**Hand-over after the visit to the hill-farm spraying contractors**

They treat small, steep and wet plots where a tractor can't go, and now do it with knapsacks. They want a folding agricultural spraying quadcopter that carries 10 litres (10 kg) of liquid. We expect to build 1,000 a year.

**Transport.** Folded, it must fit a pick-up box of 850 x 850 mm, 700 mm high. One person folds it without tools or loose parts. The arms must stay folded when it is laid on its side. Two people lift it with an empty tank and its battery in: 20 kg at most.

**Flight**
- It takes off from a pad 2 m square, rotors included.
- Full thrust is at least 1.6 times the full weight.
- It hovers for 9 minutes with a full tank.
- Their chargers and generator suit 44.4 V packs and a hover draw of 3,900 W.
- It must warn of obstacles ahead and behind, send a forward picture, and be seen at dusk.

**Spraying**
- The tank empties in 4 minutes or less, over a strip at least 3 m wide from 2 m up.
- It takes their flat-fan tips, which have the 15 mm flange of ISO 8169.
- The spray line must hold 6 bar.
- They fill from a can without a funnel, so the opening must be at least 80 mm.

**Ground.** It lands in stubble 120 mm high, which may touch only the landing gear. Allow for landings at three times the full weight.

**Environment.** Pesticide mist, rain, dust and daily washing.

**The maker.** A builder of farm equipment that moulds plastics and works aluminium. It can't make carbon laminate, and it moulds no plastic wall thicker than 6 mm.

# The design

**What the rotors must lift**

I aim at 16 kg dry. Without carbon the tubes and plates may bring it to 18 kg, so I size the rotors for 28 kg with a full tank. That is 28 x 9.81 / 4 = 69 N per rotor in hover, and 110 N at 1.6 times the weight. For the structure I take 140 N per rotor, which leaves room for gusts.

**Rotors that fit the pad**

Four 762 mm propellers stand on a 1,400 mm diagonal. Neighbours are 990 mm apart, so the discs span 990 + 762 = 1,752 mm.

Hover takes 2.8 N m at 2,900 rpm. A reducer would let me use a smaller motor, but it adds gears to each pod in dust and spray. A direct-drive motor with an 83 x 18 mm stator is rated at 3.4 N m, so I use that. At 3,860 rpm thrust grows to 69 x (3,860/2,900)² = 122 N and torque to 5.0 N m, against a peak of 6.5. A fresh pack's 50.4 V would drive it faster, so the speed controllers must cap it at 3,860 rpm. Two rotors turn each way, so their drag torques cancel.

The blades are glass-filled nylon, with a root 5.8 mm thick to suit the moulding limit. At full speed a blade pulls about 1.8 kN, which gives 1,800 / 141 mm² = 13 MPa beside its eye. Each blade swings on a steel sleeve that its bolt clamps, so a tight bolt doesn't lock the blade.

**Folding without a drooping arm**

Arms that fold downwards need a horizontal pin. Full thrust would then turn the joint, with 122 N x 0.366 m = 45 N m on its stop. I fold them sideways about a vertical pin, which thrust can't turn. It stands 334 mm out and 30.5 mm beside the arm's axis. Each arm turns through 134 degrees, all the same way round.

An over-centre latch is faster, but play grows as it wears. I use a threaded collar whose 3 degree cone wedges two half shells together over 32 mm. It can travel 4 mm further, which takes up 0.4 mm of wear on the diameter. It leaves its thread after a little over four turns and then slides clear, but stays on the arm.

Disc springs press the knuckle's two friction washers with 2.4 kN. At a friction of 0.27 that holds 2 x 2,400 x 5.5 mm x 0.27 = 7 N m. An outer arm of about 1.7 kg, centred some 0.34 m from the pin, asks 1.7 x 9.81 x 0.34 = 5.7 N m when the craft lies on its side.

The leads run through the hollow joint. A coil in the inner tube gives 108 mm of slack, and the fold draws 71. The leads' silicone covers are cured in the coil's shape; whether they pull it back after every fold is to be tested.

**Arms and body in aluminium**

The inner tube is 40 x 1.5 mm and the outer 35 x 1.2 mm, both 6061-T6. With 140 N at the rotor the inner tube sees 77 N m at its clamp, or 46 MPa. The outer sees 42 N m where it leaves the hinge, or 40 MPa.

A load-bearing moulded body would have to hold about 81 N m per arm in plastic, which creeps. Instead, nylon clamps hold the arms between two 2 mm aluminium plates, with metal spacers round the bolts. The plates' mid-planes are 51 mm apart, so each takes 1.6 kN in its own plane. Shell and canopy carry none of this load. The nylon hinge does carry 140 N x 0.366 m = 51 N m, so its creep and fatigue must be worked out before release.

**Tank low, battery on top**

The tank hangs between the legs. A battery under it would sit where drips fall, and would have to be changed from below. It therefore lies on the tank, under the body, and slides out at the front once lifted over the tray's lips.

The filler stands behind the body's tail, clear for pouring, with a 94 mm bore. The tank is rotomoulded HDPE, with 23 blind metal inserts moulded in, so only filler and outlet pierce the wall. Moulded spacing scatters, so what is screwed to the tank has slots or wide holes.

**Nozzles in the rotors' wash**

A fixed boom reaching the same outer nozzles would be 983 + 204 = 1,187 mm wide, too wide for the box. I hang a short bar with two nozzles under each motor, where the downwash carries the drops. Each bar can swivel a quarter turn, and two of them are turned before folding, to clear the tank. A spring-loaded detent holds them.

Eight size 01 tips give 8 x 0.4 = 3.2 L/min at 3 bar. The bought pump gives 5 L/min, and its bypass holds 4 bar if tips clog.

**Legs for stubble**

The legs are 20 x 1.5 mm tubes, splayed by 19.5 degrees. At three times the weight each takes 206 N. With a lever of 149 mm at the mount that makes 31 N m, or 82 MPa, and 164 MPa if one skid takes it all. The leg mounts hang on the arm clamps' bolts, and a metal bush in each hole keeps the preload off the nylon.

**Making a thousand sets**

- Plates are cut by laser; tubes are sawn, and most are drilled in jigs.
- Hinges, clamps and tees repeat four or eight times in each craft, which justifies moulds. They need draft, so seats that must be parallel are bored afterwards.
- Most plastic threads are chased on the lathe, which avoids unscrewing moulds. The outlet neck's 8.1 mm wall is too thick to mould, so it must be turned from bar.
- Pods are die cast, and also cool the speed controllers bonded to their floors.
- Motor bases, bells and shafts are turned, because bearings and magnets need true seats.

**Power, sight and sealing**

A 12-cell, 16 Ah pack feeds a distribution board between the plates, and from there a fused lead pair runs down each arm. Radars sit at both ends of the tank, a camera and two lamps in the nose, a lamp in the tail and one at each arm's end. A foam gasket, an edge seal and gripping grommets close the body.

**Building and servicing it**

The lower plate goes into the shell first. Clamps, inner tubes, top plate and leg mounts follow, then the landing gear and the complete tank. The arms are pinned on next and get their propellers, and the deck is wired before the canopy closes. For service, eight screws open the canopy, and each motor lifts off with its pod's lid.

**Check against the brief**

- Capacity: about 10.5 L by estimate, less the air trapped in the shoulders, 11 mm above the filler's base; to be confirmed by filling.
- Folded size: met, about 760 x 760 mm over the nozzle caps and 622 mm high, against 850 x 850 and 700.
- Folding by hand, no loose parts: nothing needs a tool or comes off; the torque that frees a dirty collar is to be tested.
- Arms held on the side: 7 against 5.7 N m by calculation, which a friction under 0.22 undoes; to be tested, as friction varies, and a captive catch added if they slip.
- Dry mass: 16 kg aimed at, 18 kg feared, 20 allowed; to be weighed.
- Take-off pad: met, 1,752 of 2,000 mm.
- Thrust: 1.78 times the weight by calculation; to be tested.
- Hover: 44.4 V x 16 Ah = 710 Wh. Nine minutes at 3,900 W use 585 Wh, or 82%. The shafts take 4 x 2.8 N m x 304 rad/s = 3,400 W, which leaves 500 W for losses, pump and electronics. Time and draw are to be tested; if they fail, mass must come off.
- Emptying: 10 / 3.2 = 3.1 minutes by calculation; to be tested.
- Strip width: to be tested in the downwash.
- Tips and filler: met, 15 mm flange and 94 mm bore, against 80.
- Line at 6 bar: to be tested, bonds included.
- Stubble: met, 146 mm under the outlet elbow, against 120.
- Hard landing: the leg tubes hold by calculation, at 164 MPa against a yield of 240; mounts and tees are to be tested.
- Obstacle warning, picture and lamps: fitted; range to be tested.
- Mist, rain, dust and washing: to be tested. The motors are open for cooling, and only their bearings are sealed.

The weakest spot is the nylon knuckle, which its friction bends at every fold. I estimate 55 MPa there, close to the material's fatigue limit, so the first mouldings get a folding test; if they crack, the knuckle must become aluminium. Three dangers remain: a quadcopter falls if one motor stops, a short can overheat a motor's supply lead, and the battery plug is the only isolator.

- Fall: the flight controller holds the craft inside a programmed boundary, and doesn't start without one. It allows 5 m/s and 20 m above the plot's lowest ground; a taller plot is flown in parts. If one motor fails, it stops the others within half a second. Until then three rotors can push the empty craft with 3 x 122 / 16 = 23 m/s², which adds 11.5 m/s and takes it 5.4 m. A fall from 20 m lasts 2 s and carries it 16.5 x 2 = 33 m further. With 5 m for wind and position that makes, rounded up, a margin of 45 m. While it flies, nobody may be in the plot, in that margin or on the slope below, where it would fall and slide further.
- Fire: the pack can give 240 A, but a speed controller takes 60 A at most. Each motor's supply lead therefore has a 60 A fuse on the distribution board. At 120 A the lead's 3.3 mm² of copper warms by (120 / 3.3)² x 0.023 / 3.45 = 8.8 K a second, or 132 K in the 15 s within which the fuse opens. From 50 °C that ends at 182 °C, and the silicone cover stands 200. Between 60 and 120 A the fuse opens later: at 80 A the lead gains 3.9 K a second and, uncooled, passes 200 °C in 38 s. So a smaller fuse or a thicker lead must be worked out, and the lead's heat in the arm is to be tested. The four fuses take 84 x 28 mm in the middle of the 96 mm board, clear of the motor plugs.
- Cuts: any switch on the craft lies behind propellers only 990 - 762 = 228 mm apart, so the radio in the kit has a key switch, which bars a restart once the motors stand. Whoever fills, folds or reaches for the plug takes the key along.

The model below has the fuses, but shows neither the radio nor the controllers' settings. I won't release it for flight until fuses, key switch, speed cap, boundary and motor cut-off have all been tested.

design.py (build123d, millimetres) builds the pieces and their assembly, and ends with product, the parts list, where each made piece names the folder of its shop programs. Part 1 of 4:

FILE: design.py
"""Folding four-rotor spray drone with a 10 litre tank. The nose points to -y."""

import math
from functools import cache

from build123d import *


DRAFT, CORE_DRAFT, DIE_DRAFT, SHUT_OFF = 1.0, 0.6, 3.0, 3.0
CORNER_R, ROOT_R, SHOULDER_R = 1.2, 0.8, 0.3  # inside mouldings: between walls, round a boss, and where a square edge seats
CLEAR = {3: 3.4, 4: 4.5, 5: 5.5, 6: 6.6}  # clearance holes, ISO 273
PITCH = {3: 0.5, 4: 0.7, 5: 0.8, 6: 1.0}
RUN_OUT = 1.6  # pitches between a thread's end and a floor or shoulder
SOCKET_PLAY, BOND_PLAY, WIDE_PLAY, PRESS = 0.2, 0.15, 0.35, 0.03  # the wide play is for large mouldings and raw tube bores

# Arms: x runs out along the arm, and z is measured from its axis
ARM_ANGLES = (45, 135, 225, 315)
ARM_Z, MOTOR_R = 514, 700
HINGE_R, PIN_Y, FOLD = 334, -30.5, 134
STUB_D, STUB_WALL, STUB_FROM, STUB_L = 40, 1.5, 92, 228
STUB_PIN, STUB_PIN_L = 3, 8  # it keys the stub to the top plate, and ends flush with the bore
TUBE_D, TUBE_WALL, TUBE_FROM, TUBE_L = 35, 1.2, 348, 380
COIL_R, STUB_TIE, TUBE_TIE = 11, (240, 33), (560, 30)  # the leads' coil; x of each hose tie and the hose's drop there
ARM_CORES, PLUG_L, THROAT_L = [(-3.6, -2, 4.2), (3.6, -2, 4.2), (0, 3, 2)], 8, 10  # y, z and diameter of each lead in the split plugs

# Fold joint: x from the pin
SOCKET_FROM, FLANGE_FROM, FLANGE_TO, BUTT = -74, -12, -8, 1
EAR_IN, EAR_OUT, EAR_R, KNUCKLE_D = 21, 25.5, 7.5, 15
SEAT_WASHER_T, DISC_PACK_T = 1.2, 2.2  # under the pin's head and nut
HORN_Y, HORN_W = -51.5, 16  # the saddle on which the folded arm stops, 20 mm from the pin
SLEEVE_D, SLEEVE_TO = 41, 68
SLEEVE_CORES = [(-8, -4.8), (-15, -11.8), (-30, -18.5)]  # y of the grooves between its half shell's ribs
WEB_R, HAUNCH_R, HAUNCH_TO = 1.5, 23.8, 16  # the root radius of the knuckle's web, and the haunch that leads its load into the barrel
WEB_CORE_D, WEB_CORE_X, WEB_CORES = 2.4, 4.2, [(-22.8, 0), (-16.2, 12.5)]  # y and floor of the holes that core out the web's root
LOCK_D, LOCK_TO, WEDGE_FROM, WEDGE_ANGLE, TAKE_UP = 49.4, 43, 7, 3, 4
LOCK_THREAD, LOCK_PITCH, LOCK_THREAD_FROM, LOCK_THREAD_TO, LOCK_TURNS = 45, 3, 49, 65, 11
COLLAR_D, COLLAR_FROM, COLLAR_L = 56, WEDGE_FROM + TAKE_UP, 65
COLLAR_THREAD = (LOCK_THREAD_FROM + LOCK_PITCH - COLLAR_FROM, LOCK_THREAD_TO + TAKE_UP - COLLAR_FROM)
DRAG_RING, DRAG_RING_X = 2.5, 45.6  # the O-ring that keeps the collar from shaking loose
SOCKET_RIVETS, SOCKET_PAD, SLEEVE_RIVETS = (-60, -30), 24.5, (21, 34)
RIVET_D, RIVET_HEAD, SINK_D, SINK_Y = 3.3, 6, 6.8, SLEEVE_D / 2 + 0.3  # a 3.2 mm blind rivet swells to fill its hole

# Body
BODY_SIDE = [(60, -172), (69, -151), (139, -81), (132, -40), (132, 40), (139, 81), (54, 166)]
BODY_PLAN = BODY_SIDE + [(-x, y) for x, y in reversed(BODY_SIDE)]
NOSE_Y, TAIL_Y, ARM_FACE = BODY_SIDE[0][1], BODY_SIDE[-1][1], sum(BODY_SIDE[-1]) / math.sqrt(2)
SKIN, BODY_R, GASKET_INSETS, GASKET_T = 2.2, 10, (0.3, 4.8), 3  # the foam is squeezed by a third
SHELL_Z, SEAM_Z, CANOPY_Z, WING_Z = 482, 543, 545, 554
# The canopy's dome: y, half width at its foot, half width and height at its crease, height of its crown
DOME = [(0, 112, 76, 586, 590), (45, 110, 74, 585, 588.5), (90, 103, 69, 578, 581), (135, 86, 59, 565.5, 568), (180, 58, 45, 556, 557)]
DOME_PLAN = [(50, -170)] + [(x, y) for x, y in BODY_PLAN if y > -100 and abs(y) > 50] + [(-50, -170)]
DOME_FOOT_R = 1.6
BROW_Z, BROW_W, BROW_RISE, BROW_SLOPE = 547.6, 140, 8.5, 0.65  # the two facets over each arm
CANOPY_SCREWS = [(sx * x, sy * y) for x, y in ((46, 146), (123, 62)) for sx in (-1, 1) for sy in (-1, 1)]
WELL_D, WELL_BORE, WELL_TOP = 10.6, 7.3, 570
ARM_HOLE, GROMMET_D = 46, 52
BEZEL_W, BEZEL_H, BEZEL_T, BEZEL_Z, BEZEL_SCREW_X, HEAD_LAMP_X = 98, 40, 14, 523, 17, 33
TAIL_LAMP_Z, TAIL_HOLE = 530, 12

# Centre frame
PLATE_T, PLATE_INSET, CLAMP_H, CLAMP_L, CLAMP_W, CLAMP_GAP = 2, 5.5, 24.5, 56, 64, 0.3
CLAMP_R = STUB_FROM + CLAMP_L / 2
CLAMP_POCKETS = [(1.3, 15.2, 29, 1.4), (17.5, 25, 20.3, 1)]  # x from and to, how far out in y, and the radius of all corners
CLAMP_BOLTS, CLAMP_PEGS, PEG_D = [(x, y) for x in (-21, 21) for y in (-26, 26)], (-14, 14), 5
SPACER_D, SPACER_BORE, SPACER_L = 7, 4.2, 2 * CLAMP_H - 0.2  # the bolts squeeze the halves by 0.2 and then bear on metal
BOTTOM_Z, TOP_Z = ARM_Z - CLAMP_H - PLATE_T, ARM_Z + CLAMP_H
SHELL_SCREWS = [(x, y) for x in (-30, 30) for y in (-148, 148)]
LEAD_HOLE, LEAD_Y, HOSE_TEE_Y = 30, 108, 72
RELIEF_HOLES = [(-4, -3, 6.5), (4, -3, 6.5), (-7, 5, 3)]  # x, y and the lead's diameter
REAR_HOLES = [(-7, 0, 3), (6, -5, 3.5), (6, 1, 2), (6, 6, 2)]
BOARD_W, BOARD_T, BOARD_SCREWS = 96, 2, [(x, y) for x in (-42, 42) for y in (-42, 42)]
DECK_W, DECK_L, DECK_T, DECK_SCREWS = 130, 122, 2, [(x, y) for x in (-58, 58) for y in (-30, 30)]
STANDOFF_L, STANDOFF_STUD, STANDOFF_TAP = 5, 8, 4
BOARD_Z, DECK_Z = BOTTOM_Z + PLATE_T + STANDOFF_L, TOP_Z + PLATE_T + STANDOFF_L
UNIT_Y, OUTER_UNIT_Y, CONTROLLER, MODULE = 43, 106, (72, 48, 20), (52, 34, 13)
MOTOR_PLUG_R, MAIN_PAD, AUX_PLUG = 40, (8, -36), (8, 38)  # on the power board
MOTOR_FUSES = [(x, y) for x in (-21.5, 21.5) for y in (-8, 8)]  # between the main pads' copper and the motor plugs

# Pod and motor: x from the motor's axis, z from the arm's
POD_CLAMP_X, POD_CLAMP_L, POD_CLAMP_D, POD_LUG_Z, POD_LUG_T, POD_SLIT = -14, 84, 42, -28, 8, 0.5
KEY_X = 37  # two screws key the clamp to the tube, and the outer one holds the lamp too
PINCH_X, PINCH_Z, POD_SCREW_X, POD_SCREW_Y = 36, -23, 37, 17
POD_D, POD_TAIL, POD_TAIL_W, POD_Z, LID_Z, POD_WALL = 88, -84, 58, 19.5, 36, 2
WIRE_X, WIRE_HOLE, PHASE_X, PHASE_HOLE = -42, 20, 24, 10  # an XT60 passes the first
DOWEL_X, DOWEL_D, PHASE_PCD, PHASE_PITCH, PHASE_PLUG_L = -24, 3, 4.4, 6, 8
ESC, ESC_X = (46, 38, 12), -7
MOTOR_PCD, HUB_PCD = 73, 31
LID_SCREWS = [(POD_TAIL + 5.5, y) for y in (-20, 20)]
BASE_Z, BASE_TOP, TOWER_D, TOWER_TOP, BASE_NOTCHES = 38, 43, 30, 70, 30
BEARING_D, BEARING_W, SHAFT_D = 24, 6, 12  # bearing 6901
PRELOAD_GAP = 1.5  # for the wave spring over the upper bearing
BEARING_Z = (BASE_TOP - 1, TOWER_TOP - PRELOAD_GAP - BEARING_W)
STATOR_D, STATOR_H, STATOR_Z, SLOTS, POLES = 83, 18, 50, 36, 42
BELL_D, BELL_BORE, BELL_Z, BELL_TOP, BELL_ROOF = 96, 92, 44, 81, 77.5
BELL_BOSS, BELL_LAND, BELL_RELIEF, SHAFT_HEAD, HEAD_T, PILOT_D = 40, 15.5, 2, 16, 2, 8
VENTS, VENT_Z, VENT_H, VENT_D, VENT_R = 12, 73.5, 3, 12, 49.5
HUB_TOP, HUB_D, HUB_W, HUB_FLANGE, PIVOT_X, STRAP_T = 91, 42, 22, 4, 30, 3
ROOT_D, ROOT_T, EYE_D, EYE_T = 32, 5.8, 17, 8  # to mould without voids
BLADE_WASHER, WAVE_T, WAVE_GAP = 1, 0.5, 0.7
BLADE_Z = HUB_TOP + BLADE_WASHER + EYE_T / 2
PIVOT_D, PIVOT_BORE, PIVOT_L = 10, 6.1, EYE_T + 2 * BLADE_WASHER + WAVE_GAP  # the sleeve on which a blade swings
STRAP_Z = HUB_TOP + PIVOT_L
PROP_D, PROP_ANGLE = 762, 93
# Blade sections at even steps from root to tip: leading edge, trailing edge, pitch angle, thickness, rise
BLADE = [(15, -15, 0, 5.4, 0), (15, -17, 7, 5.5, 0.4), (15.5, -23, 14, 5.5, 1), (17, -31, 18, 5.2, 1.6), (19, -39, 19, 4.6, 2.2), (19, -37.5, 18, 4.3, 2.8),
         (18, -34, 17, 4, 3.4), (17, -31, 15.5, 3.8, 4), (16, -28, 14, 3.5, 4.6), (15, -24.5, 12.5, 3.3, 5.2), (14, -21.5, 11, 3, 5.9),
         (13, -18, 10, 2.8, 6.6), (12, -15, 9, 2.5, 7.3), (11, -11.5, 8, 2.2, 8)]
BLADE_FROM, SHANK_TO = 3, 55  # between them the root's oblong section turns into the aerofoil
BLADE_STEPS = BLADE[:1] * 3 + [row for a, b in zip(BLADE, BLADE[1:]) for row in (a, [(u + v) / 2 for u, v in zip(a, b)])] + BLADE[-1:]
BLADE_ROWS = [(BLADE_FROM + (PROP_D / 2 - PIVOT_X - BLADE_FROM) * k / (2 * len(BLADE) - 2), *row) for k, row in enumerate(BLADE_STEPS, -3)]
LENS_D, LENS_L, LENS_SPIGOT, LAMP_BOARD_D, LAMP_BOARD_T, LAMP_SEAT = 37, 28, 10, 28, 1.6, -1

# Spray bar: z from the bar's axis
ROD_X, ROD_D, BAR_DROP, ROD_FOOT, INLET_Z = -5, 12, 159, 8, 56
DUCT_D, DUCT_X, DUCT_TOP, INLET_DRILL, INLET_TAP, BARB_STUD = 4.5, 1.5, INLET_Z + 4.5, 9, 6.3, 5  # off centre, to leave a full thread for the barb
MOUNT_PLATE, MOUNT_T, MOUNT_H, MOUNT_D, MOUNT_SCREW, BOOT_H = (70, 27), 4.5, 14, 20, (29, 4), 7
ROD_HEAD_D, ROD_HEAD_T, ROD_TAB, TRACK_R, SWIVEL = 17.7, 6, (11, 7), 11.8, 90
ROD_SPRING_H, ROD_PIN, ROD_PIN_L, DETENT_H, DETENT_FLANK, BAR_LIFT = 2.2, 3, 18, 0.8, 55, 0.9
DETENT_FLOOR = -ROD_SPRING_H - ROD_HEAD_T
BAR_D, BAR_WALL, BAR_FROM, BAR_L, NOZZLE_X, FITTING_D = 10, 1.5, 16, 70, 102, 14
NOZZLE_THREAD, NOZZLE_PITCH, SPOUT_THREAD, BLEED_END, NOZZLE_END, SEAL_T = 18, 1.5, -13, -26, -28, 3
TIP_FLANGE, TIP_FLATS, TIP_SEAL_SET, LUG_D, LUG_R, LUG_Z, LUG_SEAT = 1.6, 8, 2.4, 4.5, 11.2, -24.5, 0.4  # the cap's bayonet
TIP_Z = NOZZLE_END - TIP_SEAL_SET - TIP_FLANGE

# Landing gear: z runs up the leg from the skid's axis, and x points outward
TRACK, SPLAY, LEG_Y, FOOT_D, FOOT_L, FOOT_DEPTH = 560, 19.5, 63, 29, 62, 50
LEG_D, SKID_D, RUNG_D, GEAR_WALL, SKID_L = 20, 18, 16, 1.5, 468
LEG_FROM, LEG_TO, RUNG_AT, RAIL_AT, CLIP_AT = 10.5, 490.5, 131, 343, 282
LEG_HEAD = (BOTTOM_Z - FOOT_D / 2) / math.cos(math.radians(SPLAY))
TEE_D, TEE_PAD, TEE_SCREW_AT = 26, 12.7, 30
LEG_SOCKET_D, LEG_SOCKET_L, LEG_PLAY, LEG_FLANGE, LEG_FLANGE_L = 28, 44, 0.1, 4, 180
MOUNT_SCREW_AT = LEG_TO - LEG_SOCKET_L / 2
BUSH_HOLE, BUSH_BORE, BUSH_HEAD, BUSH_HEAD_T = 6.1, 4.3, 8, 1  # round each bolt in the leg mount's flange
BUSH_D = BUSH_HOLE - LEG_PLAY
RUNG_END, RUNG_BOLT = 14, 22  # from the leg's axis
RUNG_HOLE, SPIGOT_SLOT = 6.6, 5.3  # a tank bolt floats along the rung, and bears on the flank of the slot in the tee's spigot
SPLITTER_AT, HOSE_D = (-11, -27), 8

# Tank
TANK_WALL, TANK_R, TANK_TOP, TANK_DECK, TANK_GAP = 3, 9, 353, 337, 22
TANK_FRONT, TANK_REAR, TANK_WAIST, SUMP_Z, SUMP_W, SADDLE_D = -165, 196, 300, 198, 122, 13.5
FILLER_Y, FILLER_W, FILLER_Z, FILLER_D, FILLER_PITCH, FILLER_H, FILLER_BORE = 243, 136, 342, 105, 3, 34, 94
OUTLET_Y, OUTLET_D, OUTLET_PITCH, OUTLET_H, OUTLET_BORE = 160, 36, 2, 16, 19.8
NECK_FLANGE, NECK_FLANGE_T, NECK_PILOT = 5, 2.5, 2.5  # a lathe can't hold the tank, so its necks are spin-welded in
CAP_D, CAP_H, CAP_SKIRT, CAP_CROWN, CAP_SLOT, SEAL_SET = 117, 28, 8.5, 11, (24, 3.6), 0.85 * SEAL_T
SEAL_GROOVE = (-SEAL_T - 0.2, -0.2)
OUTLET_CAP_DEPTH, ELBOW_THREAD, ELBOW_PITCH, ELBOW_SEAT = 15, 13.2, 1.337, 8  # G1/4
INSERT_FLANGE, VENT_HOLE, PAD_T = 2, 5, 3  # the pads lift the pack off the tray
INSERTS, ANCHOR = {4: (10, 8, 12, 10), 5: (22, 14, 26, 13)}, (4, 5.5)  # collar, hexagon, anchor disc and depth by thread; the disc's depths
# The inserts' spacing scatters by 0.8 mm and 0.8% each way, so what is screwed to them has slots, as wide as ISO 273 coarse
SLOT_W, SLOT_L, TRAY_SLOT_L, SLOT_WASHER_T = 4.8, 6.4, 8, 0.8
FLUTE, FLUTE_R, FLUTE_DEPTH = ((26, -87), (-32, -76)), 12, 4  # a stiffening flute in each bilge: its ends there
TRAY_T, TRAY_W, TRAY_SCREWS = 2, 164, [(-62, 102), (62, 102), (-62, -128), (62, -128), (0, -147)]
BATTERY_W, BATTERY_L, BATTERY_H, BATTERY_Y, STRAP_W = 156, 215, 82, -13, 25
TRAY_Z = TANK_DECK + INSERT_FLANGE
LIP_H, LIP_FROM, LIP_RELIEF = 12.5, BATTERY_L / 2 + 1 - TRAY_T, 2.5  # the lips' bends start so far from the pack's middle
TRAY_LIPS = [(-1, -51, -31), (-1, 31, 51), (1, -25, 25)]  # front or rear, and x from and to
RADAR_W, RADAR_T, RADAR_PLATE_T, RADAR_Z = 62, 20, 2, (298, 235)
RADAR_PLATE_SCREWS, RADAR_SCREWS = [(x, y) for x in (-35.5, 35.5) for y in (4, -18)], [(-20, 0), (20, 0)]
METER_FEET = [(-22, 0), (22, 0)]
PUMP_FEET, PUMP_AXIS, PUMP_FOOT_T = [(x, y) for x in (-29, 29) for y in (-20, 20)], 25, 3


def lean(height, degrees=DRAFT):
    """How far a drafted wall moves in over that height."""
    return abs(height) * math.tan(math.radians(degrees))


def polar(r, degrees):
    return r * math.cos(math.radians(degrees)), r * math.sin(math.radians(degrees))


def circle_of(d, count=4, start=45):
    return [polar(d / 2, start + 360 * k / count) for k in range(count)]


def fan(count, start=0):
    """The ground plane at even turns about z."""
    return [Plane.XY.rotated((0, 0, start + 360 * k / count)) for k in range(count)]


def spot(place, *point):
    """A point of a placed piece, in the product's frame."""
    return (place * Pos(*point)).position


def way(place, *direction):
    return spot(place, *direction) - place.position


def on_x(y=0, z=0):
    return Plane((0, y, z), x_dir=(0, 1, 0), z_dir=(1, 0, 0))


def on_y(x=0, z=0):
    return Plane((x, 0, z), x_dir=(1, 0, 0), z_dir=(0, 1, 0))


def on_z(x=0, y=0):
    return Plane((x, y, 0))


def turned(profile, on=Plane.XY, mode=Mode.ADD):
    """Feature: a profile of (radius, height) revolved about the plane's normal. A third number rounds that corner."""
    face = Face(Wire.make_polygon([(r, 0, z) for r, z, *_ in profile]))
    for r, z, radius in (corner for corner in profile if len(corner) == 3):
        face = face.fillet_2d(radius, [face.vertices().sort_by_distance((r, 0, z))[0]])
    revolve(on * face, Axis(on.origin, on.z_dir), mode=mode)


def boss(d, start, end, on=Plane.XY, draft=0, mode=Mode.ADD):
    """Feature: a round boss, d across at its start, which narrows by the draft."""
    turned([(0, start), (d / 2, start), (d / 2 - lean(end - start, draft), end), (0, end)], on, mode)


def screw_boss(d, wall, end, on):
    """Feature: a drafted boss that rises from a wall with a round root."""
    r, rise = d / 2, math.copysign(1, end - wall)
    turned([(0, wall - rise), (r + 2 * ROOT_R, wall - rise), (r + 2 * ROOT_R, wall), (r, wall, ROOT_R), (r - lean(end - wall), end), (0, end)], on)


def bore(d, start, end, on=Plane.XY, draft=0):
    boss(d, start, end, on, draft, Mode.SUBTRACT)


def blind_hole(d, start, tip, on):
    """Feature: a drilled hole that ends in the drill's point."""
    turned([(0, start), (d / 2, start), (d / 2, tip - 0.3 * d), (0, tip)], on, Mode.SUBTRACT)


def moved_in(corners, inset):
    """The corners of an anticlockwise polygon whose sides are moved in."""
    points, moved = [Vector(*p) for p in corners], []
    for a, b, c in zip(points[-1:] + points, points, points[1:] + points[:1]):
        m, n = (Vector(0, 0, 1).cross(side).normalized() for side in (b - a, c - b))
        moved.append(b + (m + n) * (inset / (1 + m.dot(n))))
    return moved


def outline(corners, radius=0, inset=0):
    """Sketch: a polygon with round corners."""
    face = Face(Wire.make_polygon(moved_in(corners, inset)))
    return face.fillet_2d(max(radius - inset, 0.5), face.vertices()) if radius else face


def cored_thread(d, pitch, floor, mouth, cut, blind=True):
    """Feature: a hole that is cored at the tap drill's size, and the thread that is then cut in it."""
    bore(d - pitch, floor, mouth, draft=-CORE_DRAFT)
    if cut:
        bore(d, floor + blind * math.copysign(RUN_OUT * pitch, mouth - floor), mouth)


def oblong(x0, x1, y0, y1):
    return [(x0, y0), (x1, y0), (x1, y1), (x0, y1)]


def mirrored(side):
    return side + [(-x, y) for x, y in reversed(side)]


def centred(width, length):
    return oblong(-width / 2, width / 2, -length / 2, length / 2)


def stack(corners, radius, levels, on=Plane.XY):
    """A solid through one outline at several (height, inset)."""
    return Solid.make_loft([on.offset(z) * outline(corners, radius, inset).outer_wire() for z, inset in levels], ruled=True)


def pad(corners, start, end, radius=0, draft=0, on=Plane.XY, mode=Mode.ADD):
    """Feature: an outline extruded from start to end, which narrows by the draft."""
    if draft:
        add(stack(corners, radius, [(start, 0), (end, lean(end - start, draft))], on), mode=mode)
    else:
        extrude(on.offset(start) * outline(corners, radius), end - start, dir=on.z_dir, mode=mode)


def pocket(corners, start, end, radius=0, draft=0, on=Plane.XY):
    pad(corners, start, end, radius, draft, on, Mode.SUBTRACT)


# Where the groups stand
FLIP, TO_X, TO_Y, HALF_TURN = Rot(180, 0, 0), Rot(0, 90, 0), Rot(-90, 0, 0), Rot(0, 0, 180)
ARMS = [Rot(0, 0, a) * Pos(0, 0, ARM_Z) for a in ARM_ANGLES]
HINGES = [arm * Pos(HINGE_R, 0, 0) for arm in ARMS]
PODS = [arm * Pos(MOTOR_R, 0, 0) for arm in ARMS]
LAMPS = [arm * Pos(TUBE_FROM + TUBE_L, 0, 0) * TO_X for arm in ARMS]
ROTORS = [pod * Rot(0, 0, PROP_ANGLE) for pod in PODS]
PIVOTS = [[rotor * Rot(0, 0, a) * Pos(PIVOT_X, 0, 0) for a in (0, 180)] for rotor in ROTORS]
POD_CLAMPS = [pod * Pos(POD_CLAMP_X, 0, 0) * Rot(0, 0, a) for pod in PODS for a in (0, 180)]
RODS = [pod * Pos(ROD_X, 0, -BAR_DROP) for pod in PODS]
BARS = [rod * Rot(0, 0, -a) for rod, a in zip(RODS, ARM_ANGLES)]
BAR_ENDS = [bar * Rot(0, 0, a) for bar in BARS for a in (0, 180)]
SIDES = [Rot(0, 0, a) * Pos(TRACK / 2, 0, FOOT_D / 2) * Rot(0, -SPLAY, 0) for a in (0, 180)]
LEGS = [side * Pos(0, y, 0) for side in SIDES for y in (-LEG_Y, LEG_Y)]
RUNG_BOLTS = [side * Pos(0, s * (LEG_Y - RUNG_BOLT), 0) for side in SIDES for s in (-1, 1)]
FRAME_BOLTS = [tuple(spot(arm, CLAMP_R + x, y, 0))[:2] for arm in ARMS for x, y in CLAMP_BOLTS]
FRAME_PEGS = [tuple(spot(arm, CLAMP_R + x, 0, 0)) for arm in ARMS for x in CLAMP_PEGS]
NOSE = Pos(0, NOSE_Y + lean(SEAM_Z - BEZEL_Z), BEZEL_Z) * Rot(90 + DRAFT, 0, 0)
TAIL = Pos(0, TAIL_Y - lean(SEAM_Z - TAIL_LAMP_Z), TAIL_LAMP_Z) * HALF_TURN * Rot(90 + DRAFT, 0, 0)
FILLER = Pos(0, FILLER_Y, FILLER_Z + FILLER_H)
OUTLET = Pos(0, OUTLET_Y, SUMP_Z - OUTLET_H) * FLIP
BATTERY = Pos(0, BATTERY_Y, TRAY_Z + TRAY_T + PAD_T)
RADARS = [Pos(0, TANK_FRONT, RADAR_Z[0]) * Rot(90, 0, 0), Pos(0, TANK_REAR, RADAR_Z[1]) * HALF_TURN * Rot(90, 0, 0)]
BILGE = Pos(103, 88, 242) * Rot(0, 133, 0)  # the tank's sloping right underside
KEEL = Pos(0, 42, 206.5) * Rot(-2, 180, 0)
PUMP, METER = BILGE * Pos(0, 0, INSERT_FLANGE), KEEL * Pos(0, 0, INSERT_FLANGE)
ELBOW = OUTLET * Pos(0, 0, SEAL_SET + ELBOW_SEAT)
INLETS = [rod * Pos(-ROD_D / 2, 0, INLET_Z) * Rot(0, -90, 0) for rod in RODS]
RADAR_BOXES = [radar * Pos(0, 0, INSERT_FLANGE + RADAR_PLATE_T) * Rot(0, 0, a) for radar, a in zip(RADARS, (0, 180))]
CLIP = LEGS[0] * Pos(0, 0, CLIP_AT) * Rot(0, 0, math.degrees(math.atan2(*SPLITTER_AT[::-1])))
SPLITTER = LEGS[0] * Pos(*SPLITTER_AT, CLIP_AT)
HOSE_TEES = [Rot(0, 0, a) * Pos(0, -HOSE_TEE_Y, BOTTOM_Z) for a in (0, 180)]
MOUNT_INSERTS = [bolt * Pos(-TANK_GAP, 0, RAIL_AT) * TO_X for bolt in RUNG_BOLTS]
TRAY_INSERTS = [Pos(x, y, TANK_DECK) for x, y in TRAY_SCREWS]
RADAR_INSERTS = [radar * Pos(x, y, 0) for radar in RADARS for x, y in RADAR_PLATE_SCREWS]
PUMP_INSERTS = [BILGE * Pos(x, y, 0) for x, y in PUMP_FEET] + [KEEL * Pos(x, y, 0) for x, y in METER_FEET]
SMALL_INSERTS = TRAY_INSERTS + RADAR_INSERTS + PUMP_INSERTS


# ---------------------------------------------------------------- body

def dome(inset):
    """The canopy's crown between two creases, with a bulging flank on each side."""
    sections = []
    for y, foot, crease, crease_z, crown in [(-y, *rest) for y, *rest in DOME[:0:-1]] + DOME:
        low, high = Vector(foot - 1.4 * inset, y, WING_Z - 5), Vector(crease - 0.35 * inset, y, crease_z - inset)
        bulge = (low + high) / 2 + Vector(high.Z - low.Z, 0, low.X - high.X) * 0.07
        left = [Vector(-p.X, y, p.Z) for p in (high, bulge, low)]
        sections.append(Wire([Edge.make_three_point_arc(low, bulge, high), Edge.make_three_point_arc(high, (0, y, crown - inset), left[0]),
                              Edge.make_three_point_arc(*left), Edge.make_line(left[2], low)]))
    return Solid.make_loft(sections)


def brow(inset):
    """What is pared off the canopy's shoulder over an arm: a shallow V that climbs toward the middle."""
    vee = [(0, 0), (BROW_W / 2, BROW_RISE), (BROW_W / 2, 40), (-BROW_W / 2, 40), (-BROW_W / 2, BROW_RISE)]
    return Solid.make_loft([Wire.make_polygon([(ARM_FACE - x, y, BROW_Z - 1.2 * inset + BROW_SLOPE * x + z) for y, z in vee]) for x in (-0.5, 40)], ruled=True)


def canopy_form(inset):
    """A low skirt with a round shoulder, and on it the dome, bevelled where it reaches the edge."""
    foot, top, bevel = CANOPY_Z - bool(inset), DOME[0][-1] + 5, 1.5 + 1.4 * inset
    with BuildPart() as form:
        add(stack(BODY_PLAN, BODY_R, [(foot, inset), (CANOPY_Z + 2, inset + 0.04), (WING_Z - inset, inset + 1.2)]))
        fillet(form.edges().group_by(Axis.Z)[-1], 4 - inset)
        add(dome(inset) & stack(DOME_PLAN, 30, [(WING_Z - 4, bevel), (WING_Z + 16, bevel + 20), (top, bevel + 21)]))
        if not inset:
            ledge = form.faces().filter_by(Plane.XY).sort_by(Axis.Z)[-1]
            fillet(ledge.inner_wires().edges(), DOME_FOOT_R)
        for angle in ARM_ANGLES:
            add(Rot(0, 0, angle) * brow(inset), mode=Mode.SUBTRACT)
    return form.part


def is_well_root(edge):
    points = [edge @ t for t in (0, 0.5, 1)]
    return all(p.Z > DECK_Z + SKIN and min(math.dist((p.X, p.Y), at) for at in CANOPY_SCREWS) < WELL_D / 2 + lean(p.Z - DECK_Z) + 0.01 for p in points)


def make_canopy():
    outside, seat, r = canopy_form(0), DECK_Z + SKIN, WELL_BORE / 2
    with BuildPart() as canopy:
        add(outside)
        with BuildPart(mode=Mode.SUBTRACT) as room:
            add(canopy_form(SKIN))
            for x, y in CANOPY_SCREWS:  # wells that reach down to the standoffs
                bore(WELL_D, DECK_Z, WELL_TOP, Plane((x, y, 0), x_dir=(-x, -y, 0)), -DRAFT)
            fillet([edge for edge in room.edges() if is_well_root(edge)], CORNER_R)
        for x, y in CANOPY_SCREWS:
            turned([(0, seat), (r, seat, SHOULDER_R), (r + lean(WELL_TOP - seat), WELL_TOP), (0, WELL_TOP)], on_z(x, y), Mode.SUBTRACT)
            bore(CLEAR[3], DECK_Z, seat, on_z(x, y))
    return canopy.part


def make_canopy_gasket():
    with BuildPart() as gasket:
        extrude(outline(BODY_PLAN, BODY_R, GASKET_INSETS[0]), GASKET_T)
        extrude(outline(BODY_PLAN, BODY_R, GASKET_INSETS[1]), GASKET_T, mode=Mode.SUBTRACT)
    return gasket.part


SHELL_TURN = Rot(0, 0, -ARM_ANGLES[0])  # the shell's own x and y run along the arms
NOSE_HOLES = [(0, 8)] + [(s * x, d) for s in (-1, 1) for x, d in ((BEZEL_SCREW_X, CLEAR[3]), (HEAD_LAMP_X, 6))]  # x, diameter


def make_body_shell(drilled=True):
    knee, floor, floor_from = SHELL_Z + 5, SHELL_Z + SKIN, 132
    taper = lean(SEAM_Z - knee)
    with BuildPart() as shell:
        add(stack(BODY_PLAN, BODY_R, [(SHELL_Z, taper + 2), (knee, taper), (SEAM_Z, 0)]))
        room = stack(BODY_PLAN, BODY_R, [(floor, taper + SKIN + 1), (knee + 0.5, taper + SKIN), (SEAM_Z, SKIN)])
        add(room.fillet(CORNER_R, room.edges().group_by(Axis.Z)[0]), mode=Mode.SUBTRACT)
        opening = stack(BODY_PLAN, BODY_R, [(SHELL_Z, taper + SKIN + 2.2), (floor, taper + SKIN + 2.1)])
        add(opening & stack(centred(400, 2 * floor_from), 0, [(SHELL_Z - 1, 0.2), (knee, 0)]), mode=Mode.SUBTRACT)
        for x, y in SHELL_SCREWS:
            screw_boss(8, floor, BOTTOM_Z, on_z(x, y))
            bore(CLEAR[3] + 0.2, BOTTOM_Z, SHELL_Z, on_z(x, y), DRAFT)
        for x in range(-24, 25, 12):  # flutes in the chin
            pocket(oblong(x - 2.5, x + 2.5, NOSE_Y - 2, NOSE_Y + 2), SHELL_Z, BEZEL_Z - BEZEL_H / 2 - 4, 0, DRAFT)
        for arm in ARMS:
            bore(ARM_HOLE, ARM_FACE - 6, ARM_FACE + 2, Plane(arm * TO_X))
        if drilled:
            for x, d in NOSE_HOLES:
                bore(d, 1, -4, Plane(NOSE * Pos(x, 0, 0)))
            bore(TAIL_HOLE, 1, -4, Plane(TAIL))
    with BuildPart() as squared:
        add(SHELL_TURN * shell.part)
    return squared.part


def make_bezel():
    with BuildPart() as bezel:
        add(stack(centred(BEZEL_W, BEZEL_H), 16, [(0, 0), (2, 0.04), (BEZEL_T, 1.5)]))
        fillet(bezel.edges().group_by(Axis.Z)[-1], 2.5)
        pocket(centred(BEZEL_W - 4, BEZEL_H - 4), 0, BEZEL_T - 2, 14, 6)
        fillet(bezel.faces().filter_by(Plane.XY).sort_by(Axis.Z)[1].edges(), CORNER_R)
        for x in (-BEZEL_SCREW_X, BEZEL_SCREW_X):
            screw_boss(6.5, BEZEL_T - 2, 0, on_z(x))
            bore(2.4, 0, 9, on_z(x), CORE_DRAFT)
        for x, d in ((-HEAD_LAMP_X, 16.2), (0, 14.2), (HEAD_LAMP_X, 16.2)):
            bore(d + 0.2, BEZEL_T, BEZEL_T - 2, on_z(x), 3)
    return bezel.part


def holes(d, places):
    """Sketch feature: round holes."""
    with Locations(*[p[:2] for p in places]):
        Circle(d / 2, mode=Mode.SUBTRACT)


def tank_slots(places, length=SLOT_L):
    """Sketch: slots that point to the middle of their pattern, the way in which the tank shrinks."""
    middle = sum((Vector(*p) for p in places), Vector()) / len(places)
    with BuildSketch(mode=Mode.PRIVATE) as slots:
        for x, y in places:
            with Locations((x, y)):
                SlotOverall(length, SLOT_W, rotation=math.degrees(math.atan2(y - middle.Y, x - middle.X)))
    return slots.sketch


def make_bottom_plate():
    with BuildPart() as plate:
        with BuildSketch():
            add(outline(BODY_PLAN, BODY_R, PLATE_INSET))
            holes(SPACER_BORE, FRAME_BOLTS)
            holes(PEG_D + BOND_PLAY, FRAME_PEGS)
            holes(CLEAR[3], SHELL_SCREWS + [(0, -HOSE_TEE_Y), (0, HOSE_TEE_Y)])
            holes(CLEAR[3], BOARD_SCREWS)
            holes(LEAD_HOLE, [(0, -LEAD_Y), (0, LEAD_Y)])
        extrude(amount=PLATE_T)
    return plate.part


def make_top_plate():
    with BuildPart() as plate:
        with BuildSketch():
            add(outline(BODY_PLAN, BODY_R + 4, 6))
            RectangleRounded(100, 164, 30, mode=Mode.SUBTRACT)
            holes(SPACER_BORE, FRAME_BOLTS)
            holes(PEG_D + BOND_PLAY, FRAME_PEGS)
            holes(CLEAR[3], CANOPY_SCREWS + DECK_SCREWS)
            holes(STUB_PIN, circle_of(2 * CLAMP_R))
        extrude(amount=PLATE_T)
    return plate.part


def make_deck():
    with BuildPart() as deck:
        with BuildSketch():
            RectangleRounded(DECK_W, DECK_L, 20)
            holes(CLEAR[3], DECK_SCREWS)
            with GridLocations(88, 1, 2, 1):  # ways for the signal leads
                SlotOverall(46, 9, rotation=90, mode=Mode.SUBTRACT)
        extrude(amount=DECK_T)
    return deck.part


def make_arm_clamp():
    """The upper half; the lower one is the same, turned over. Its pegs locate it on its plate, and the spacers on the other half."""
    with BuildPart() as cores:
        for x0, x1, y1, radius in CLAMP_POCKETS:
            with BuildPart() as core:
                extrude(Pos(0, 0, CLAMP_H) * outline(oblong(x0, x1, 8, y1)), 3.5 - CLAMP_H, taper=DRAFT)
                bore(STUB_D + 5, -CLAMP_L, CLAMP_L, on_x())
                fillet([edge for edge in core.edges() if edge.center().Z < CLAMP_H - 1], radius)
        mirror(about=Plane.YZ)
        mirror(about=Plane.XZ)
    with BuildPart() as clamp:
        pad(centred(CLAMP_L, CLAMP_W), CLAMP_GAP, CLAMP_H, 5, DRAFT)
        bore(STUB_D, -CLAMP_L, CLAMP_L, on_x())
        for s in (-1, 1):
            bore(STUB_D + 2.4, s * CLAMP_L / 2, s * (CLAMP_L / 2 - 2), on_x(), 45)
        add(cores.part, mode=Mode.SUBTRACT)
        for x, y in CLAMP_BOLTS:
            bore(SPACER_D + 0.1, 0, CLAMP_H, on_z(x, y), -CORE_DRAFT)
        for x in CLAMP_PEGS:
            boss(PEG_D, CLAMP_H, CLAMP_H + PLATE_T - 0.2, on_z(x), 3)
        bore(STUB_PIN + 0.5, CLAMP_H, 0, draft=CORE_DRAFT)
    return clamp.part


def make_clamp_spacer():
    with BuildPart() as spacer:
        tube(SPACER_D, (SPACER_D - SPACER_BORE) / 2, 0, SPACER_L)
    return spacer.part


def make_power_board():
    with BuildPart() as board:
        with BuildSketch():
            Rectangle(BOARD_W, BOARD_W)
            holes(3.2, BOARD_SCREWS)
            holes(4.4, [(s * MAIN_PAD[0], MAIN_PAD[1]) for s in (-1, 1)])
        extrude(amount=BOARD_T)
    return board.part


# ---------------------------------------------------------------- arms

def tube(d, wall, start, end, on=Plane.XY):
    turned(oblong(d / 2 - wall, d / 2, start, end), on)


STUB_RIVETS = [(HINGE_R + x - STUB_FROM, s) for x in SOCKET_RIVETS for s in (1, -1)]  # x, upper or lower side


def make_arm_stub():
    with BuildPart() as stub:
        tube(STUB_D, STUB_WALL, 0, STUB_L, on_x())
        bore(STUB_PIN, 0, STUB_D, on_z(CLAMP_R - STUB_FROM))
        for x, side in STUB_RIVETS:
            bore(RIVET_D, 0, side * STUB_D, on_z(x))
    return stub.part


TUBE_KEYS = [(MOTOR_R + POD_CLAMP_X + s * KEY_X - TUBE_FROM, s) for s in (1, -1)]  # x, left or right side


def make_arm_tube():
    with BuildPart() as arm:
        tube(TUBE_D, TUBE_WALL, 0, TUBE_L, on_x())
        bore(WIRE_HOLE, 0, TUBE_D, on_z(MOTOR_R + WIRE_X - TUBE_FROM))
        for x in SLEEVE_RIVETS:
            bore(RIVET_D, 0, TUBE_D, on_y(HINGE_R + x - TUBE_FROM))
        for x, side in TUBE_KEYS:
            bore(CLEAR[3], 0, side * TUBE_D, on_y(x))
    return arm.part


def socket_land(x):
    return SOCKET_PAD - lean(FLANGE_FROM - x, CORE_DRAFT)


def lock_cone(x):
    """The diameter of the two half shells under the collar."""
    return LOCK_D + 2 * lean(x - WEDGE_FROM, CORE_DRAFT if x < WEDGE_FROM else -WEDGE_ANGLE)


def lock_shell(start, on=on_x(), mode=Mode.ADD):
    """Feature: their outside, the long cone that the collar wedges."""
    turned([(0, start), *[(lock_cone(x) / 2, x) for x in (start, WEDGE_FROM, LOCK_TO)], (0, LOCK_TO)], on, mode)


def bored_seat(d, mouth, floor, on, bored):
    """Feature: a tube's seat, cored undersize with its lead-in, and then bored parallel."""
    r, inward = d / 2 - 0.2, math.copysign(0.8, floor - mouth)
    turned([(0, mouth), (r + 0.8, mouth), (r, mouth + inward), (r - lean(mouth - floor, CORE_DRAFT), floor), (0, floor)], on, Mode.SUBTRACT)
    if bored:
        bore(d, mouth, floor, on)


FOLDED = Pos(0, PIN_Y, 0) * Rot(0, 0, -FOLD) * Pos(0, -PIN_Y, 0)


def make_hinge_socket(drilled=True):
    """On the stub: a barrel, a flange with two ears, the stop horn and a ribbed boss, and the tapered half shell that the collar wedges against the sleeve."""
    stop, lock_r, ear_y = STUB_FROM + STUB_L - HINGE_R, LOCK_D / 2, PIN_Y - EAR_R
    with BuildPart() as socket:
        lock_shell(FLANGE_TO)
        flat = PIN_Y + KNUCKLE_D / 2 + 0.3
        lip = [(BUTT, flat + WEB_R), (BUTT - WEB_R, flat + 0.15)]  # a bevel that clears the root of the sleeve's knuckle
        pocket([(FLANGE_TO, flat), (FLANGE_TO, -30), (LOCK_TO + 1, -30), (LOCK_TO + 1, 0.8), (BUTT, 0.1), *lip], -30, 30)
        for z in ((EAR_IN - 5, 30), (-30, 5 - EAR_IN)):  # here the ears are the wall
            pocket(oblong(-20, 0, *z), BUTT + 1, FLANGE_TO, 0, DRAFT, on_x())
        boss(STUB_D + 7.6, FLANGE_FROM, SOCKET_FROM, on_x(), CORE_DRAFT)
        pad(oblong(ear_y - 0.4, lock_r + 2, -EAR_OUT - 0.4, EAR_OUT + 0.4), FLANGE_FROM, FLANGE_TO, 0.5, DRAFT, on_x())
        with BuildPart():
            for z in ((EAR_IN - 0.04, EAR_OUT + 0.04), (-EAR_OUT - 0.04, -EAR_IN + 0.04)):
                pad(oblong(ear_y - 2, 1, *z), FLANGE_TO, EAR_R + 1, 0, CORE_DRAFT, on_x())
            with BuildSketch():
                with Locations((0, PIN_Y)):
                    Circle(EAR_R)
                Polygon((FLANGE_TO, ear_y - 0.2), (0, ear_y), (EAR_R, PIN_Y), (6, -21), (0, -12), (0, 2), (FLANGE_TO, 2), align=None)
            extrude(amount=30, both=True, mode=Mode.INTERSECT)
        with BuildPart():
            pad(oblong(HORN_Y, ear_y + 0.5, -HORN_W / 2, HORN_W / 2), FLANGE_FROM, FLANGE_TO + 1.2, 0, DRAFT, on_x())
            lock_shell(BUTT, Plane(FOLDED * TO_X), Mode.SUBTRACT)
        with BuildPart():  # two struts lead the horn's load into the barrel
            for z in ((HORN_W / 2 - 3.5, HORN_W / 2 - 0.5), (0.5 - HORN_W / 2, 3.5 - HORN_W / 2)):
                pad(oblong(HORN_Y - 1, 0, *z), FLANGE_FROM, FLANGE_FROM - 30, 0, CORE_DRAFT, on_x())
            pad([(FLANGE_FROM, HORN_Y + 0.3), (FLANGE_FROM, -21), (FLANGE_FROM - 30, -21)], -30, 30, mode=Mode.INTERSECT)
        with BuildPart():
            pad(oblong(15, lock_r + 13, -16, 16), FLANGE_FROM, 5, 3, DRAFT, on_x())
            for z in ((-13.5, -1), (1, 13.5)):
                pocket(oblong(10, lock_r + 10, *z), 5, FLANGE_TO, 1.5, DRAFT, on_x())
        for side in (1, -1):  # lands for the rivet heads
            pad([(SOCKET_FROM + 6, side * 20), (FLANGE_FROM, side * 20), (FLANGE_FROM, side * SOCKET_PAD),
                 (SOCKET_FROM + 6, side * socket_land(SOCKET_FROM + 6))], -4, 4, on=Plane.XZ)
        bored_seat(STUB_D + BOND_PLAY, SOCKET_FROM, stop, on_x(), drilled)
        turned([(0, stop), (17.5, stop), (17.6, stop + 2.5), (19.7, stop + 2.5), (19.9, BUTT), (SLEEVE_D / 2 + 0.05, BUTT), (SLEEVE_D / 2 + 0.45, LOCK_TO),
                (0, LOCK_TO)], on_x(), Mode.SUBTRACT)
        if drilled:
            bore(5.1, -30, 30, on_z(0, PIN_Y))
            for x in SOCKET_RIVETS:
                bore(RIVET_D, -30, 30, on_z(x))
    return socket.part


def make_hinge_sleeve(drilled=True):
    """On the outer tube: it lies in the socket's half shell, and carries the knuckle and the collar's thread."""
    stop, high, r = TUBE_FROM - HINGE_R, EAR_IN - 1, SLEEVE_D / 2
    knuckle, crest, root = on_z(0, PIN_Y), LOCK_THREAD / 2 - 0.02, LOCK_THREAD / 2 - 1.9
    with BuildPart() as sleeve:
        lock_shell(BUTT)
        pocket([(0, -0.1), (LOCK_TO + 1, -0.8), (LOCK_TO + 1, 30), (0, 30)], -30, 30)
        for side in (1, -1):
            pocket(oblong(WEDGE_FROM - 1.2, COLLAR_FROM, -30, -14), side * LOCK_D / 2, 0, 0, CORE_DRAFT)
            for y in SLEEVE_CORES:
                pocket(oblong(WEDGE_FROM - 1.2, LOCK_TO - 4, *y), side * LOCK_D / 2, side * 2.5, 0, CORE_DRAFT)
        turned([(0, BUTT), (r, BUTT), (r + 0.4, LOCK_TO + 0.5), (root, LOCK_TO + 1), (root, LOCK_THREAD_FROM - 1.5), (crest, LOCK_THREAD_FROM),
                (crest, LOCK_THREAD_TO), (root, LOCK_THREAD_TO + 1.5), (root, SLEEVE_TO), (0, SLEEVE_TO)], on_x())
        with BuildPart():  # the knuckle and its web
            with BuildSketch() as lug:
                add(outline(oblong(BUTT, WEDGE_FROM, PIN_Y, -8)))
                with Locations((0, PIN_Y)):
                    Circle(KNUCKLE_D / 2)
                fillet(lug.vertices().sort_by_distance((BUTT, PIN_Y + KNUCKLE_D / 2))[0], WEB_R)
            extrude(amount=high, taper=CORE_DRAFT)
            mirror(about=Plane.XY)
        with BuildPart():  # the haunch behind the web
            turned([(r, WEDGE_FROM - 2), (r, HAUNCH_TO), (HAUNCH_R, COLLAR_FROM - 2), (HAUNCH_R, WEDGE_FROM, WEB_R), (COLLAR_D / 2, WEDGE_FROM - 1),
                    (COLLAR_D / 2, WEDGE_FROM - 2)], on_x())
            pad(oblong(0, HAUNCH_TO, PIN_Y, -10), -high, high, mode=Mode.INTERSECT)
        bored_seat(TUBE_D + BOND_PLAY, SLEEVE_TO, stop, on_x(), drilled)
        turned([(0, BUTT), (18.5, BUTT), (18.2, BUTT + THROAT_L), (16.2, BUTT + THROAT_L), (16.1, stop), (0, stop)], on_x(), Mode.SUBTRACT)
        for end in (-high, high):
            bore(4.6, 0, end, knuckle, -CORE_DRAFT)
            for y, floor in WEB_CORES:
                bore(WEB_CORE_D, math.copysign(EAR_IN + 1, end), math.copysign(floor, end), on_z(WEB_CORE_X, y), CORE_DRAFT)
        if drilled:
            bore(5.1, -30, 30, knuckle)
            for x in SLEEVE_RIVETS:
                bore(RIVET_D, 0, SLEEVE_D, on_y(x))
                bore(SINK_D + 1, SINK_Y + 0.5, SINK_Y - 2, on_y(x), 45)
    return sleeve.part


def make_lock_collar(cut=True):
    """Its self-locking cone bears on 32 mm of the half shells, and can go 4 mm further, which takes up 0.4 mm of scatter and wear."""
    thread_from, floor, cone_to = COLLAR_THREAD[0], COLLAR_THREAD[1] + RUN_OUT * LOCK_PITCH, LOCK_TO + TAKE_UP - COLLAR_FROM
    mouth, wide, narrow = (lock_cone(COLLAR_FROM + z) / 2 + 0.02 for z in (0, 0.6, cone_to))
    with BuildPart() as collar:
        boss(COLLAR_D, 0, COLLAR_L, draft=1.5)
        fillet(collar.edges().sort_by(Axis.Z)[-1], 5)
        turned([(0, 0), (mouth + 0.6, 0), (wide, 0.6), (narrow, cone_to), (narrow - 0.06, thread_from), (0, thread_from)], mode=Mode.SUBTRACT)
        cored_thread(LOCK_THREAD, LOCK_PITCH, floor, thread_from, cut)
        bore(TUBE_D + 0.9, floor, COLLAR_L, draft=DRAFT)
    return collar.part


# ---------------------------------------------------------------- pods, motors and propellers

def make_pod_clamp(drilled=True):
    """One side of the split clamp: the pod joins the two at the top, and two screws draw their lugs together below."""
    half, r = POD_CLAMP_L / 2, POD_CLAMP_D / 2
    with BuildPart() as clamp:
        turned([(0, -half), (r, -half), (r, -29), (r + 1.2, -28), (r + 1.2, -14), (r, -13), (r, 13), (r + 1.2, 14), (r + 1.2, 28), (r, 29), (r, half),
                (0, half)], on_x())
        pad(oblong(-half, half, 12, -POD_LUG_Z), 0, POD_LUG_T, 0, DRAFT, on_y())
        for x in (-POD_SCREW_X, POD_SCREW_X):
            pad(oblong(x - 5, x + 5, -POD_Z - 2, -4), 0, POD_SCREW_Y + 4.5, 0, 1.5, on_y())
        pad(oblong(-half + 0.1, half - 0.1, -POD_Z, 40), POD_SLIT, 30, 0, CORE_DRAFT, on_y(), Mode.INTERSECT)
        bore(TUBE_D, -half, half, on_x())
        for x in (WIRE_X - POD_CLAMP_X, POD_CLAMP_X - WIRE_X):
            bore(WIRE_HOLE, 0, 30, on_z(x))
        if drilled:
            bore(CLEAR[4], 0, 10, on_y(PINCH_X, PINCH_Z))
            bore(4, 0, 10, on_y(-PINCH_X, PINCH_Z))
            bore(3, 0, POD_CLAMP_D, on_y(KEY_X))
            bore(3, POD_LUG_Z - 1, POD_LUG_Z + 8.5, on_z(*MOUNT_SCREW))
            for x in (-POD_SCREW_X, POD_SCREW_X):
                bore(4, POD_Z + 1, POD_Z - 8.5, on_z(x, POD_SCREW_Y))
    return clamp.part

def pod_plan(inset):
    """Sketch: round under the motor, with a tail that runs back along the tube."""
    r = POD_D / 2 - inset
    with BuildSketch() as plan:
        with BuildLine():
            x, y = polar(r, 102)
            tail = POD_TAIL + inset, POD_TAIL_W / 2 - inset
            ThreePointArc((x, -y), (r, 0), (x, y))
            FilletPolyline((x, y), tail, (tail[0], -tail[1]), (x, -y), radius=5 - inset)
        make_face()
    return plan.sketch.face()


def make_pod(drilled=True):
    floor = POD_Z + POD_WALL
    with BuildPart() as pod:
        loft([Pos(0, 0, POD_Z) * pod_plan(0.5), Pos(0, 0, LID_Z) * pod_plan(0)], ruled=True)
        loft([Pos(0, 0, floor) * pod_plan(POD_WALL + 0.6), Pos(0, 0, LID_Z) * pod_plan(POD_WALL - 0.2)], ruled=True, mode=Mode.SUBTRACT)
        fillet(pod.faces().filter_by(Plane.XY).sort_by(Axis.Z)[1].edges(), 1)
        for angle in ARM_ANGLES:
            pad(oblong(MOTOR_PCD / 2 - 4, POD_D / 2 - 1, -4, 4), floor - 0.5, LID_Z, 1.5, DIE_DRAFT, Plane.XY.rotated((0, 0, angle)))
        for x, y in LID_SCREWS:
            pad(oblong(POD_TAIL + 0.8, x + 4, y - 4, y + 4), floor - 0.5, LID_Z, 1.5, DIE_DRAFT)
        bore(WIRE_HOLE + 0.3, floor, POD_Z, on_z(WIRE_X), 5)
        if drilled:
            for x, y in circle_of(MOTOR_PCD) + POD_SCREWS:
                bore(CLEAR[4], POD_Z, LID_Z, on_z(x, y))
            for x, y in LID_SCREWS:
                bore(3, LID_Z, LID_Z - 9, on_z(x, y))
    return pod.part


POD_SCREWS = [(POD_CLAMP_X + sx * POD_SCREW_X, sy * POD_SCREW_Y) for sx in (-1, 1) for sy in (-1, 1)]


def make_pod_lid():
    with BuildPart() as lid:
        with BuildSketch():
            add(pod_plan(0))
            holes(CLEAR[4], circle_of(MOTOR_PCD))
            holes(CLEAR[3], LID_SCREWS)
            holes(PHASE_HOLE, [(PHASE_X, 0)])
            holes(DOWEL_D + SOCKET_PLAY, [(DOWEL_X, 0)])
        extrude(amount=BASE_Z - LID_Z)
    return lid.part


# Turned profiles, (radius, z) from the end that faces the tool
BASE_OUTSIDE = [(TOWER_D / 2 - 0.5, TOWER_TOP), (TOWER_D / 2, TOWER_TOP - 1), (TOWER_D / 2, STATOR_Z), (TOWER_D / 2 + 2, STATOR_Z),
                (TOWER_D / 2 + 2, BASE_TOP), (POD_D / 2, BASE_TOP)]
BASE_BORE = 21
SEAT_R = (BEARING_D - 0.02) / 2  # N7, which stays tight to 90 C; the rings go in with retaining compound
UPPER_SEAT = [(SEAT_R + 0.4, TOWER_TOP), (SEAT_R, TOWER_TOP - 0.4), (SEAT_R, BEARING_Z[1]), (BASE_BORE / 2, BEARING_Z[1])]
LOWER_SEAT = [(SEAT_R + 0.5, BASE_Z), (SEAT_R, BASE_Z + 0.5), (SEAT_R, BEARING_Z[0] + BEARING_W), (BASE_BORE / 2, BEARING_Z[0] + BEARING_W)]
NOTCH_W, NOTCH_R, NOTCH_DEPTH = 5, 42.5, 3


def make_motor_base():
    with BuildPart() as base:
        turned(BASE_OUTSIDE + [(POD_D / 2, BASE_Z)] + LOWER_SEAT + UPPER_SEAT[::-1])
        with BuildSketch(Plane.XY.offset(BASE_TOP)):  # air inlets under the bell's rim
            with PolarLocations(NOTCH_R + 5, BASE_NOTCHES):
                SlotCenterToCenter(10, NOTCH_W)
        extrude(amount=-NOTCH_DEPTH, mode=Mode.SUBTRACT)
        for x, y in circle_of(MOTOR_PCD):
            bore(4, BASE_Z, BASE_TOP, on_z(x, y))
        bore(PHASE_HOLE, BASE_Z, BASE_TOP, on_z(PHASE_X))
        bore(DOWEL_D - 0.02, BASE_Z, BASE_TOP, on_z(DOWEL_X))
    return base.part


BELL_OUTSIDE = [(BELL_D / 2 - 6, BELL_TOP), (BELL_D / 2, BELL_TOP - 2), (BELL_D / 2, BELL_Z)]
BELL_INSIDE = [(BELL_BORE / 2 + 0.5, BELL_Z), (BELL_BORE / 2, BELL_Z + 0.5), (BELL_BORE / 2, TOWER_TOP), (SHAFT_D / 2, TOWER_TOP)]
BELL_SEAT = [(SHAFT_HEAD / 2 + 0.1, BELL_TOP), (SHAFT_HEAD / 2 + 0.1, BELL_TOP - HEAD_T), (SHAFT_D / 2 + 0.5, BELL_TOP - HEAD_T),
             (SHAFT_D / 2, BELL_TOP - HEAD_T - 0.5)]


def make_motor_bell():
    with BuildPart() as bell:
        turned(BELL_OUTSIDE + BELL_INSIDE + BELL_SEAT[::-1])
        turned([(BELL_LAND / 2, TOWER_TOP), (BELL_BORE / 2 - 1, TOWER_TOP), (BELL_BORE / 2 - 1, BELL_ROOF), (BELL_BOSS / 2, BELL_ROOF),
                (BELL_BOSS / 2, TOWER_TOP + BELL_RELIEF), (BELL_LAND / 2, TOWER_TOP + BELL_RELIEF)], mode=Mode.SUBTRACT)
        for x, y in circle_of(2 * VENT_R, VENTS, 0):
            bore(VENT_D, VENT_Z, VENT_Z + VENT_H, on_z(x, y))
        for x, y in HUB_SCREWS:
            bore(3, TOWER_TOP, BELL_TOP, on_z(x, y))
    return bell.part


HUB_SCREWS = [polar(HUB_PCD / 2, a) for a in (66, 114, 246, 294)]
SHAFT_END, SHAFT_TOP, JOURNAL_D = BASE_Z + 1, BELL_TOP + 4, SHAFT_D - 0.01  # g5: it slides into both bearings
CIRCLIP_D, CIRCLIP_T, CIRCLIP_GROOVE, GROOVE_TOP = 11.5, 1, 1.1, BEARING_Z[0]  # DIN 471 12, on which spring and thrust bear
SHAFT_LOWER = [(SHAFT_D / 2 - 0.5, SHAFT_END), (JOURNAL_D / 2, SHAFT_END + 0.8), (JOURNAL_D / 2, TOWER_TOP - 0.5), ((SHAFT_D + PRESS) / 2, TOWER_TOP),
               ((SHAFT_D + PRESS) / 2, BELL_TOP - HEAD_T), (SHAFT_HEAD / 2, BELL_TOP - HEAD_T)]
SHAFT_UPPER = [(PILOT_D / 2 - 0.5, SHAFT_TOP), (PILOT_D / 2 - 0.025, SHAFT_TOP - 0.5), (PILOT_D / 2 - 0.025, BELL_TOP), (SHAFT_HEAD / 2, BELL_TOP)]


def make_motor_shaft():
    with BuildPart() as shaft:
        turned([(0, SHAFT_END)] + SHAFT_LOWER + SHAFT_UPPER[::-1] + [(0, SHAFT_TOP)])
        turned(oblong(CIRCLIP_D / 2, SHAFT_D, GROOVE_TOP - CIRCLIP_GROOVE, GROOVE_TOP), mode=Mode.SUBTRACT)
    return shaft.part


def make_prop_hub():
    high = HUB_TOP - BELL_TOP
    with BuildPart() as hub:
        with BuildSketch() as flange:
            SlotCenterToCenter(2 * PIVOT_X, HUB_W)
            Circle(HUB_D / 2)
            fillet([v for v in flange.vertices() if abs(math.hypot(v.X, v.Y) - HUB_D / 2) < 0.01], 3.5)
        extrude(amount=HUB_FLANGE)
        with BuildSketch():
            SlotCenterToCenter(2 * PIVOT_X, HUB_W)
        extrude(amount=high)
        bore(PILOT_D, 0, high)
        for x, y in HUB_SCREWS:
            bore(CLEAR[3], 0, high, on_z(x, y))
        for x in (-PIVOT_X, PIVOT_X):
            bore(6, 0, high, on_z(x))
    return hub.part


def make_prop_strap():
    with BuildPart() as strap:
        with BuildSketch():
            SlotCenterToCenter(2 * PIVOT_X, HUB_W)
            holes(PIVOT_BORE, [(-PIVOT_X, 0), (PIVOT_X, 0)])
        extrude(amount=STRAP_T)
    return strap.part


def make_pivot_sleeve():
    """The blade bolt clamps it between hub and strap; the blade swings on it, braked by a wave washer."""
    with BuildPart() as sleeve:
        tube(PIVOT_D, (PIVOT_D - PIVOT_BORE) / 2, 0, PIVOT_L)
    return sleeve.part


def aerofoil(row, hand, turn):
    """A point round a blade section: turn 0 is the leading edge, 90 the back and 180 the trailing edge."""
    x, lead, trail, pitch, thick, rise = row
    c, s = polar(1, turn)
    y = (lead + trail) / 2 + c * (lead - trail) / 2
    camber = 0.03 * (lead - trail) * min(pitch / 10, 1) * s * s
    shank = max(0, (SHANK_TO - x) / (SHANK_TO - BLADE_FROM)) ** 2
    depth = s * ((1 - shank) * (1 + 0.3 * c) + shank * (1 + 0.5 * c * c))
    return Vector(x, hand * y, rise + y * math.tan(math.radians(pitch)) + camber + thick / 2 * depth)


def make_blade(hand=1):
    """It turns anticlockwise, seen from above. At full throttle it pulls 1.8 kN: 13 MPa beside the eye, and 18 MPa in the neck,
    whose bending the blade's rise relieves."""
    with BuildPart() as blade:
        spans = [range(start, end + 1, 15) for start, end in ((-90, 60), (60, 120), (120, 270))]
        add(Solid.make_loft([Wire([Edge.make_spline([aerofoil(row, hand, turn) for turn in span], parameters=list(span)) for span in spans])
                             for row in BLADE_ROWS]))
        split(bisect_by=Plane.YZ.offset(BLADE_FROM), keep=Keep.TOP)
        r = ROOT_D / 2
        turned([(0, -ROOT_T / 2), (r - 0.04, -ROOT_T / 2), (r, 0), (r - 0.04, ROOT_T / 2), (0, ROOT_T / 2)], Plane.XY.rotated((0, 0, 180)))
        for side in (-1, 1):
            boss(EYE_D, side * ROOT_T / 2, side * EYE_T / 2, draft=5)
            bore(PIVOT_D + SOCKET_PLAY, 0, side * EYE_T, draft=-CORE_DRAFT)
    return blade.part


def make_reverse_blade():  # two rotors must turn clockwise, or the craft would spin
    return make_blade(-1)


LENS_KEY_Z = TUBE_KEYS[0][0] - TUBE_L
